**Hand-over after the visit: thermal block for a wafer furnace**

The customer anneals wafers of up to 150 mm in a horizontal vacuum tube furnace and needs a loose thermal block. It sits in the process tube between the heated length and the water-cooled door, to keep heat off the door's O-rings. The insulating plugs they use now shed powder onto the wafers. They and their sister sites would take 200 a year.

**It must fit**
- Quartz tube, 203.2 mm outside, 190.5 mm bore, lying level.
- Room along the tube: 130 mm, everything included.
- Cover at least 85% of the bore, but leave 1,200 mm² open for pumping and purge gas.

**Duty**
- 1,000 °C lasting on the hot side, 1,100 °C for 30 minutes, heating at up to 20 °C/min.
- Nitrogen, argon or air, from 10⁻⁴ torr to 0.2 bar gauge.
- With 600 K between its ends, it should conduct no more than 150 W towards the door.
- No powder, and no metal, glue or grease facing the wafers. They wash it with their other tube ware.

**Handling**
- 2 kg at most.
- It goes in and out cold, by two gloved fingers or their hook of 4 to 6 mm wire.
- It should slide at under 25 N either way, and survive a rare 200 N pull when stuck.

**Money:** we need to make it for 500 euros or less.

**Our side:** we are a furnace-accessory shop with diamond grinding, sheet-metal work, brazing, burner and glass-lathe work, milling and routing, annealing ovens, blasting, acid cleaning and leak testing. Our suppliers cover technical ceramics, metals, glass stock, insulation and moulded parts.

# The design

**What the tube asks for**

The bore is 190.5 mm, an area of 28,500 mm². Covering 85% of it needs a diameter of at least 176 mm, and leaving 1,200 mm² open allows at most 186.4 mm. I take 185 mm. Lying on the bottom of the tube, the block leaves a crescent 5.5 mm high at the top, with an area of π/4 × (190.5² − 185²) = 1,620 mm². It covers 94%.

The first idea is a solid plug of quartz, which is clean and grows with the tube. At the smallest allowed diameter, 2 kg buys only 37 mm of length. With 2 W/mK and 600 K that conducts 2 × 0.0242 × 600 / 0.037, about 780 W, five times the limit. A bare fibre plug insulates well, but sheds the powder that the customer wants to be rid of. An empty quartz drum is light and clean, but a body at 1,000 °C radiates most strongly near 2.3 µm, and clear quartz passes infrared up to about 4 µm.

So I put fibre inside a closed quartz drum. The quartz faces the wafers, and the fibre absorbs and scatters the radiation. I frost the outside so that the skin scatters some too.

The drum is 73 mm long with a 7 mm side wall. The wall's section is 3,910 mm², so it conducts 2 × 0.00391 × 600 / 0.073 = 64 W. The evacuated fibre, at about 0.1 W/mK over 54 mm, adds some 25 W. A longer drum would conduct less, but each millimetre of wall and board weighs about 15 g. At 80 mm the block would pass 2 kg.

**Sealed, and sealed empty**

A vent hole would let fibre out and wash water in. Closing the drum with air inside is worse: at 1,000 °C that air reaches 1,273 / 293 = 4.3 bar, with vacuum outside. The drum is therefore pumped out and sealed, and has to bear 1.2 bar from outside.

I allow quartz 6.8 MPa of lasting tension. For a flat round end held at its edge, the tension in the middle is about 0.44 × p × (a/t)². With 0.12 MPa and a radius of 85.5 mm, an end as thin as the side wall gives 7.9 MPa. At 9 mm it is 4.8 MPa, so the hot face is 9 mm thick.

The cold face is 10 mm, because the pumping stem goes through its middle. The face alone has 3.9 MPa there, but a plain hole in a face stretched in all directions about doubles that, to 7.7 MPa. I flare the inner mouth of the 3 mm throat with a 6 mm radius. My estimate is then 5.2 MPa at the flare, the highest in the drum under pressure, still to be tested. After pumping, the stem is tipped off to a pip 1.5 mm high, with the glass solid to 2 mm below the face.

A leak test through the open stem can't prove the pip, and air that leaks in could reach 4.3 bar at 1,000 °C and burst the drum. So 1 mbar of helium goes in before the tip-off, and the finished block may lose no more than 2 × 10⁻⁹ mbar·l/s of it in the leak tester's chamber. Helium passes a fine leak about 2.7 times as fast as air, so with 1 bar outside at most 2 × 10⁻⁹ × 1,000 / 2.7 = 7.4 × 10⁻⁷ mbar·l/s of air gets in. The 1.1 litres of pores and free room then take some 13 years to reach 0.28 bar, which is 1.2 bar when hot. A gross leak would lose its helium before the test and pass, so it needs a test of its own. The helium adds less than 5 W. It can't foretell a later crack, so a chipped or cracked block must not go back into the furnace.

The drum has to open somewhere for the fibre. A flat plate welded into the tube's end puts the seam in the corner, where the edge of a 9 mm plate can see 0.75 × 0.12 × (85.5/9)² = 8 MPa. Instead the hot end is a cap, 17 mm high, with a skirt of the same 7 mm wall. The seam is a square butt between equal walls, 1 mm beyond the end of the cap's inside radius.

Both ends are gathered and closed flat from the same heavy tube on the glass lathe. The cost aim decides this: grinding both hollow ends from thick quartz blanks would waste more than half of the glass, and 200 a year pays for simple tooling only. Closing a tube asks for round corners. The cold shoulder has 20 mm outside and 12 mm inside, so the glass thickens steadily from 7 to 10 mm. The hot rim has 8 mm outside and 7 mm inside, and keeps a flat 169 mm across for the vacuum chuck and for standing on a shelf.

**Filling it without burning the fill**

The cap is welded on with the fibre already inside. A full-length hard board would lie against the seam, and would either rattle or fight the cap. I split the fill. A disc of prefired ceramic fibre board, 169 mm across and 35 mm thick, fills the shoulder and ends 11 mm short of the seam. Behind it goes a bought alumina blanket disc, 150 × 25 mm, which the cap squeezes to 22 mm. It takes up all end play and holds the board on the cold face. A seat in the board, 149 mm across and 3 mm deep, grips the pad, which stays 9.5 mm or more from the root of the seam.

The board is routed from stock of its own thickness, seat first and then outline. A moulded fibre insert would need a tool. The price of the split is a free ring behind the seam: the fibre fills about 91% of the cavity, and some radiation will pass there.

**Getting it out again**

The handle is one 20 mm quartz rod bent to a square U, 100 mm wide and standing 50 mm off the cold face. That leaves an opening of 60 × 30 mm for two gloved fingers. One rod has no joints in its corners. Its legs meet two 20 mm feet built up on the cold face, 3 mm high and flared with a 3 mm radius, so there is no notch at the root.

For the 200 N pull I treat the bar as simply resting on legs 80 mm apart: 200 × 80 / 4 = 4,000 N·mm over a section modulus of 785 mm³ gives 5.1 MPa. The stiff corners bring the true figure lower. A 10 mm rod with the same opening would see 200 × 70 / 4 / 98 = 36 MPa. Quartz breaks at about 48 MPa, and a margin of 1.3 is too small for a glass rod with fingers round it, even in a rare pull. At 25 N the 20 mm rod sees 0.6 MPa.

At 1.91 kg the block weighs 18.7 N. With friction of 0.6 to 1 between quartz surfaces, it slides at 11 to 19 N if it stays level. With an upright handle on the bare drum it would not. The centre of mass would be only about 13 mm behind the front end of the land that the drum rests on, and a hook in the handle's lower bend would pull some 70 mm above the tube's bottom. Less than 4 N would tip the drum. It would lean roughly 10° until its hot rim touched the top of the bore, and then drag on both, with over 20 N at a friction of 0.6 and more than 25 N at 1.

So the handle lies level, with its bar 50 mm above the tube's bottom wherever a hook catches it. Under it a quartz runner stands on edge on the cold face: a bar 36 mm high, 20 mm thick and 30 mm long, with round edges. It carries the land 27 mm in front of the face. The centre of mass then lies 59 mm behind the land's front end, and a pull tips the drum only at a friction above 59 / 50 = 1.2. Between the top of the bar and the runner, the fingertips have 24 mm to reach down.

A 200 N pull on a stuck drum can still tip it until the hot rim touches the bore. The runner's end then bears (200 × 50 − 18.7 × 59) / 92 + 18.7 = 115 N, and its root, with a section modulus of about 700 mm³, sees 115 × 27 / 700 = 4.4 MPa, not counting the notch at the weld.

Pushing in must be done low, on the runner's end, at most 32 mm above the tube's bottom. The centre of mass is about 33 mm from the far end of the land, so there even 19 N doesn't tip the drum.

**Building order**

1. Clean the quartz, lay the board in the shell with its rounded edge first, and push the pad into its seat.
2. Bring up the cap on the tailstock's vacuum chuck and weld it with the stem open.
3. Weld on the runner and the handle, below the stem, in a jig that sets the runner in line with the drum's underside.
4. Anneal, and inspect for strain.
5. Leak-test, pump out hot, let in 1 mbar of helium once cool, tip off and flame-anneal the pip.
6. Frost, wash, dry and pass through a ring gauge.
7. Within a week of the tip-off, test the whole block for helium in the leak tester's chamber.

**Against the hand-over note**

- **Bore:** met in the nominal bore. 94% covered and 1,620 mm² open; at 186 mm, the top of my ±1 mm tolerance, 1,330 mm² stays open. Such a drum needs a bore of at least 190.1 mm, so we must ask for the tube's tolerance.
- **Length:** met, 123 mm over the handle, of 130.
- **Mass:** not shown yet, 1.91 kg by calculation. Whether the other 90 g cover the scatter in the glass must still be weighed.
- **Conducted heat:** under 95 W by calculation, to be tested. Radiation along the wall and through the crescent comes on top, so the door keeps its water.
- **Pressure:** to be tested; I estimate 5.2 MPa against 6.8. Nitrogen, argon and air don't harm quartz.
- **Temperature and heating rate:** missed. The materials bear 1,000 °C lasting and 1,100 °C briefly, but the stress is too high by calculation. In a harsh case, with the hot face at 1,100 °C, I estimate 9 MPa in the middle of the cold face and 12 in the throat. That is over my 6.8 limit, though a quarter of the strength. First samples get cycled once that is mended. Quartz also creeps at 1,000 °C, and how far the hot face sags under 1.2 bar isn't worked out.
- **Cleanliness and washing:** met for fibre, metal, glue and grease as long as the envelope is tight, since only quartz is exposed. Whether the frosting sheds grains as it slides must be tested; if so, it needs an acid etch. On every block the first leak test proves the welds, and the helium test after the tip-off has to prove the pip.
- **Sliding by hand:** missed at the rough end if pushed by the bar, or if pushed or pulled more than 5 mm off the middle, otherwise to be tested. By calculation it takes 19 N at most in the middle, and the drum stays level without the fingers' help if they push it in low, on the runner's end. Pushed by the bar, it tips at a friction above 33 / 50 = 0.66.
- **Sliding by hook:** missed going in at the rough end. Pushed low in the middle of the runner's end, it takes 19 N at most, but 7 mm to the side 18.7 / (1 − 2 × 7 / 45) = 27 N. Pushed too high, the drum can still tip towards the furnace. It measures 191.3 mm corner to corner, so in a bore 1 mm oversize it could roll right over. At 184 mm, the bottom of my tolerance, it measures 190.4 mm and could just do so in the nominal bore. Coming out, missed if the hook sits in the handle's corner. There it pulls up to 30 mm off the middle and turns the drum against both sides of the bore. The runner touches only the bottom, so the drum's own 45 mm of land must hold it: each side bears 30 / 45 of the pull, and above a friction of 45 / 60 = 0.75 the drum jams. Even at 0.6 it takes 0.6 × 18.7 / (1 − 0.6 × 60 / 45) = 56 N. In the middle of the bar, to be tested: a pull there takes 1 × 18.7 = 19 N at the rough end, since 50 mm of height is less than the 59 mm that would tip it.
- **200 N pull:** to be tested. By calculation the bar sees 5.1 MPa at most and the runner 4.4, against the 6.8 I allow, but frosting can weaken their surface, and I have no figure for the welded feet or the runner's weld.
- **Cost:** not costed. One tube size for both ends, one rod size for handle and feet, routed stock board and a bought pad all serve it. The runner adds a ground bar and a weld.

**What comes next**

Four points hold up the release.

1. Dome the cold face outward, so that the pressure squeezes it instead of stretching it. The model below doesn't have this yet. Heat alone still leaves 12 − 5.2 = 6.8 MPa in the throat, so its shape and the stem's place have to be worked out until the harsh case stays under 6.8. The handle's feet and the runner then have to be fitted to the dome.
2. Check whether the customer's hook goes round a 20 mm rod, and what the welds of the handle and the runner bear.
3. Shape the handle so that it keeps the hook in the middle of the bar, where it can't turn the drum and jam it. Give a push a seat within 5 mm of the runner's middle, and lower the bar or lengthen the land until a push on the bar can't tip the drum. The model below doesn't have this yet.
4. Settle the bore's tolerance, the hot face's creep, the gross-leak test and the cost, which may be 500 euros at most. If the hot face sags too far, it must be thicker or domed.

design.py (build123d, millimetres) builds the pieces and their assembly, and ends with product, the parts list, where each made piece names the folder of its shop programs. Its other words: joins: how the copies of a body hold; order: each copy with the way it comes from, and how far; part_of: the larger machine; yearly: how many are made in a year; spec: the ratings, loads, sizes and flows of such a product; fills: oil, gas, sand, potting or vacuum in a vessel, not drawn.

FILE: design.py
from build123d import *


# Drum: lies in an 8 inch quartz furnace tube (203.2 outside, 190.5 bore); gas passes over it
TUBE_BORE = 190.5
BODY_D = 185
BODY_L = 73
SHOULDER_R = 20
RIM_R = 8
FROSTED = "#dcdecb frosted quartz"
SERVICE_C = [20, 1100]  # 1100 for 30 minutes; 1000 for good and under vacuum

# Cavity: evacuated and sealed, so that the fibre neither sheds nor takes up water.
# 1.2 bar outside gives about 5 MPa of tension in these walls; quartz is allowed 6.8
WALL = 7
COLD_FACE_T = 10
HOT_FACE_T = 9
COVE_R = 12  # inside the shoulder
CAP_L = 17
CAVITY_D = BODY_D - 2 * WALL

# Pip: the pumping stem, tipped off in the middle of the cold face
PIP_D = 10
PIP_H = 1.5
PIP_R = 2
THROAT_D = 3  # what stays of the stem's bore
FLARE_R = 6  # keeps the throat from being a notch
SEAL_DEPTH = 2  # fused solid this far under the face
SEAL_R = 1

# Handle: level and low, so that a hook doesn't tip the drum
HANDLE_W = 100
HANDLE_H = 50
HANDLE_Z = 50  # the bar's middle above the tube's bottom
ROD_D = 20
BEND_R = ROD_D
FOOT_R = 3  # weld fillet under each leg, built up on the shell beforehand
LEG_X = (HANDLE_W - ROD_D) / 2
LEG_L = HANDLE_H - ROD_D / 2 - FOOT_R
LEG_DROP = BODY_D / 2 - HANDLE_Z  # below the drum's axis

# Runner: carries the land forward under the handle. Its upper part is welded to the flat of the cold face
RUNNER_L = 30
RUNNER_H = 36
RUNNER_T = 20
RUNNER_R = 3

# Fill: a disc of alumina fibre board, which a soft blanket pad presses on the cold face.
# Both stand about 10 from the root of the closing weld
SIDE_GAP = 1  # for the scatter of the bore and the board's growth when hot
DISC_T = 35
DISC_D = CAVITY_D - 2 * SIDE_GAP
PAD_D = 150
PAD_T = 25  # free; the cap squeezes it to 22
PAD_BITE = 0.5  # how far the soft pad is drawn into its seat
SEAT_D = PAD_D - 2 * PAD_BITE  # grips the pad, so that it can't slip toward the seam
SEAT_DEPTH = 3

SHELL_L = BODY_L - CAP_L
AXIS_Z = BODY_D / 2
FILL_Z = AXIS_Z - SIDE_GAP
DISC_X = COLD_FACE_T + DISC_T
PAD_X = BODY_L - HOT_FACE_T
PAD_ROOM = PAD_X - DISC_X + SEAT_DEPTH


def make_shell():
    """Heavy quartz tube, gathered and closed flat at the cold end. The cold face is z = 0, the mouth below."""
    with BuildPart() as shell:
        with BuildSketch():
            Circle(BODY_D / 2)
        extrude(amount=-SHELL_L)
        fillet(shell.edges().sort_by(Axis.Z)[-1], SHOULDER_R)
        # cavity
        with BuildSketch(Plane.XY.offset(-COLD_FACE_T)):
            Circle(CAVITY_D / 2)
        extrude(amount=-SHELL_L, mode=Mode.SUBTRACT)
        fillet(shell.edges(Select.LAST).sort_by(Axis.Z)[-1], COVE_R)
        # pip, and the blind throat under it
        with BuildSketch():
            Circle(PIP_D / 2)
        extrude(amount=PIP_H, taper=45)
        fillet(shell.edges(Select.LAST).filter_by(GeomType.CIRCLE), PIP_R)
        with BuildSketch(Plane.XY.offset(-SEAL_DEPTH)):
            Circle(THROAT_D / 2)
        extrude(amount=-COLD_FACE_T, mode=Mode.SUBTRACT)
        mouth, end = shell.edges(Select.LAST).filter_by(GeomType.CIRCLE).sort_by(Axis.Z)
        fillet(mouth, FLARE_R)
        fillet(end, SEAL_R)
        # feet of the handle
        with BuildSketch(Plane.YZ.offset(-LEG_DROP)):
            with Locations((LEG_X, 0)):
                Rectangle(ROD_D / 2 + FOOT_R, FOOT_R, align=Align.MIN)
            with Locations((HANDLE_W / 2 + FOOT_R, FOOT_R)):
                Circle(FOOT_R, mode=Mode.SUBTRACT)
        foot = revolve(axis=Axis((-LEG_DROP, LEG_X, 0), (0, 0, 1)))
        mirror(foot, about=Plane.XZ)
    return shell.part


def make_hot_cap():
    """Flat quartz end with a skirt of the shell's wall. The hot face is z = 0, the seam above."""
    with BuildPart() as cap:
        with BuildSketch():
            Circle(BODY_D / 2)
        extrude(amount=CAP_L)
        fillet(cap.edges().sort_by(Axis.Z)[0], RIM_R)
        with BuildSketch(Plane.XY.offset(HOT_FACE_T)):
            Circle(CAVITY_D / 2)
        extrude(amount=CAP_L, mode=Mode.SUBTRACT)
        fillet(cap.edges(Select.LAST).sort_by(Axis.Z)[0], WALL)
    return cap.part


def make_cold_fibre_disc():
    """Fills the shell's shoulder. Its back, with the pad's seat, is z = 0; the rounded edge is on top."""
    with BuildPart() as disc:
        with BuildSketch():
            Circle(DISC_D / 2)
        extrude(amount=DISC_T)
        fillet(disc.edges().sort_by(Axis.Z)[-1], COVE_R)
        with BuildSketch():
            Circle(SEAT_D / 2)
        extrude(amount=SEAT_DEPTH, mode=Mode.SUBTRACT)
    return disc.part


def make_blanket_pad():
    """Needled alumina blanket, as squeezed between the cap and its seat. The face on the cap is z = 0."""
    with BuildPart() as pad:
        with BuildSketch():
            Circle(PAD_D / 2)
        extrude(amount=PAD_ROOM + PAD_BITE)
    return pad.part


def make_handle():
    """One quartz rod, bent in the flame to a square U. The legs end on z = 0."""
    with BuildPart() as handle:
        with BuildLine(Plane.YZ):
            FilletPolyline((-LEG_X, 0), (-LEG_X, LEG_L), (LEG_X, LEG_L), (LEG_X, 0), radius=BEND_R)
        with BuildSketch():
            with Locations((0, -LEG_X)):
                Circle(ROD_D / 2)
        sweep()
    return handle.part


def make_runner():
    """Quartz bar with round edges, which stands on edge. The end on the cold face is z = 0."""
    with BuildPart() as runner:
        with BuildSketch():
            SlotOverall(RUNNER_H, RUNNER_T)
        extrude(amount=RUNNER_L)
        fillet(runner.faces().sort_by(Axis.Z)[-1].edges(), RUNNER_R)
    return runner.part


if __name__ == "__main__":
    TO_DOOR = (0, -90, 0)  # as in the furnace: axis level, runner down
    assembly = Compound(children=[
        Location((0, 0, AXIS_Z), TO_DOOR) * make_shell(),  # Shell-1
        Location((DISC_X, 0, FILL_Z), TO_DOOR) * make_cold_fibre_disc(),  # Cold fibre disc-1
        Location((PAD_X, 0, FILL_Z), TO_DOOR) * make_blanket_pad(),  # Blanket pad-1
        Location((BODY_L, 0, AXIS_Z), TO_DOOR) * make_hot_cap(),  # Hot cap-1
        Location((-FOOT_R, 0, HANDLE_Z), TO_DOOR) * make_handle(),  # Handle-1
        Location((0, 0, RUNNER_H / 2), TO_DOOR) * make_runner(),  # Runner-1
    ])

product = {
    "name": "Quartz thermal block for a tube furnace",
    "yearly": 200,
    "part_of": "vacuum tube furnace",
    "pieces": {
        "Shell": {"folder": "shell", "material": "quartz glass", "finish": FROSTED},
        "Hot cap": {"folder": "hot_cap", "material": "quartz glass", "finish": FROSTED},
        "Handle": {"folder": "handle", "material": "quartz glass", "finish": FROSTED},
        "Runner": {"folder": "runner", "material": "quartz glass", "finish": FROSTED},
        "Cold fibre disc": {"folder": "cold_fibre_disc", "material": "ceramic fibre board", "finish": "white ceramic"},
        "Blanket pad": {"bought": f"alumina fibre blanket disc {PAD_D} x {PAD_T}, 96 kg/m3, 1600 C, no binder",
                        "material": "ceramic fibre felt", "finish": "white ceramic", "grams": 42},
    },
    "joins": [
        # the disc lies in the bore; the pad is pushed into its seat, and takes up all end play
        ["Cold fibre disc-1", "Shell-1", "rests"], ["Blanket pad-1", "Cold fibre disc-1", "press"],
        # oxy-hydrogen butt welds, made with the stem open; the block is then annealed, pumped out hot and tipped off
        ["Hot cap-1", "Shell-1", "weld"], ["Handle-1", "Shell-1", "weld"], ["Runner-1", "Shell-1", "weld"],
    ],
    "fills": [{"in": "Shell-1", "of": "vacuum", "litres": 0.1}],  # the free room, besides the fibre's pores
    "order": [
        {"put": ["Shell-1"]},
        {"put": ["Cold fibre disc-1"], "from": [1, 0, 0], "travel": BODY_L},
        {"put": ["Blanket pad-1"], "from": [1, 0, 0], "travel": BODY_L},
        # the tailstock's vacuum chuck holds the cap by its flat face, and centres it
        {"put": ["Hot cap-1"], "from": [1, 0, 0], "travel": BODY_L},
        {"put": ["Runner-1"], "from": [-1, 0, 0], "travel": RUNNER_L},
        {"put": ["Handle-1"], "from": [-1, 0, 0], "travel": HANDLE_H},
    ],
    "spec": {
        "size": [BODY_L + HANDLE_H, BODY_D, BODY_D],
        "grams": 1910,
        # the bore is the furnace's: the drum's outside lies on its bottom, off its axis
        "mates": [["Shell-1", f"furnace bore {TUBE_BORE}", [BODY_L / 2, 0, AXIS_Z], [1, 0, 0]]],
        "vacuum": ["Shell-1", "Hot cap-1", "Handle-1", "Runner-1"],
        "wetted": ["Shell-1", "Hot cap-1", "Handle-1", "Runner-1"],
        "meets": ["N2", "Ar", "air"],
        "mbar": 1.3e-4,
        "bar": 0.2,  # gauge, in the furnace tube: 1.2 across the sealed wall
        "bake_c": 1000,
        "range_c": SERVICE_C,
        "celsius": SERVICE_C,
        "wafer": 150,  # the furnace's; the block never touches it
        "loads": [
            {"on": "Handle-1", "newtons": 200, "way": [-1, 0, 0], "at": [ROD_D - HANDLE_H, 0, HANDLE_Z]},
            {"in": "Shell-1", "bar": -1.2}, {"in": "Hot cap-1", "bar": -1.2},
        ],
    },
}
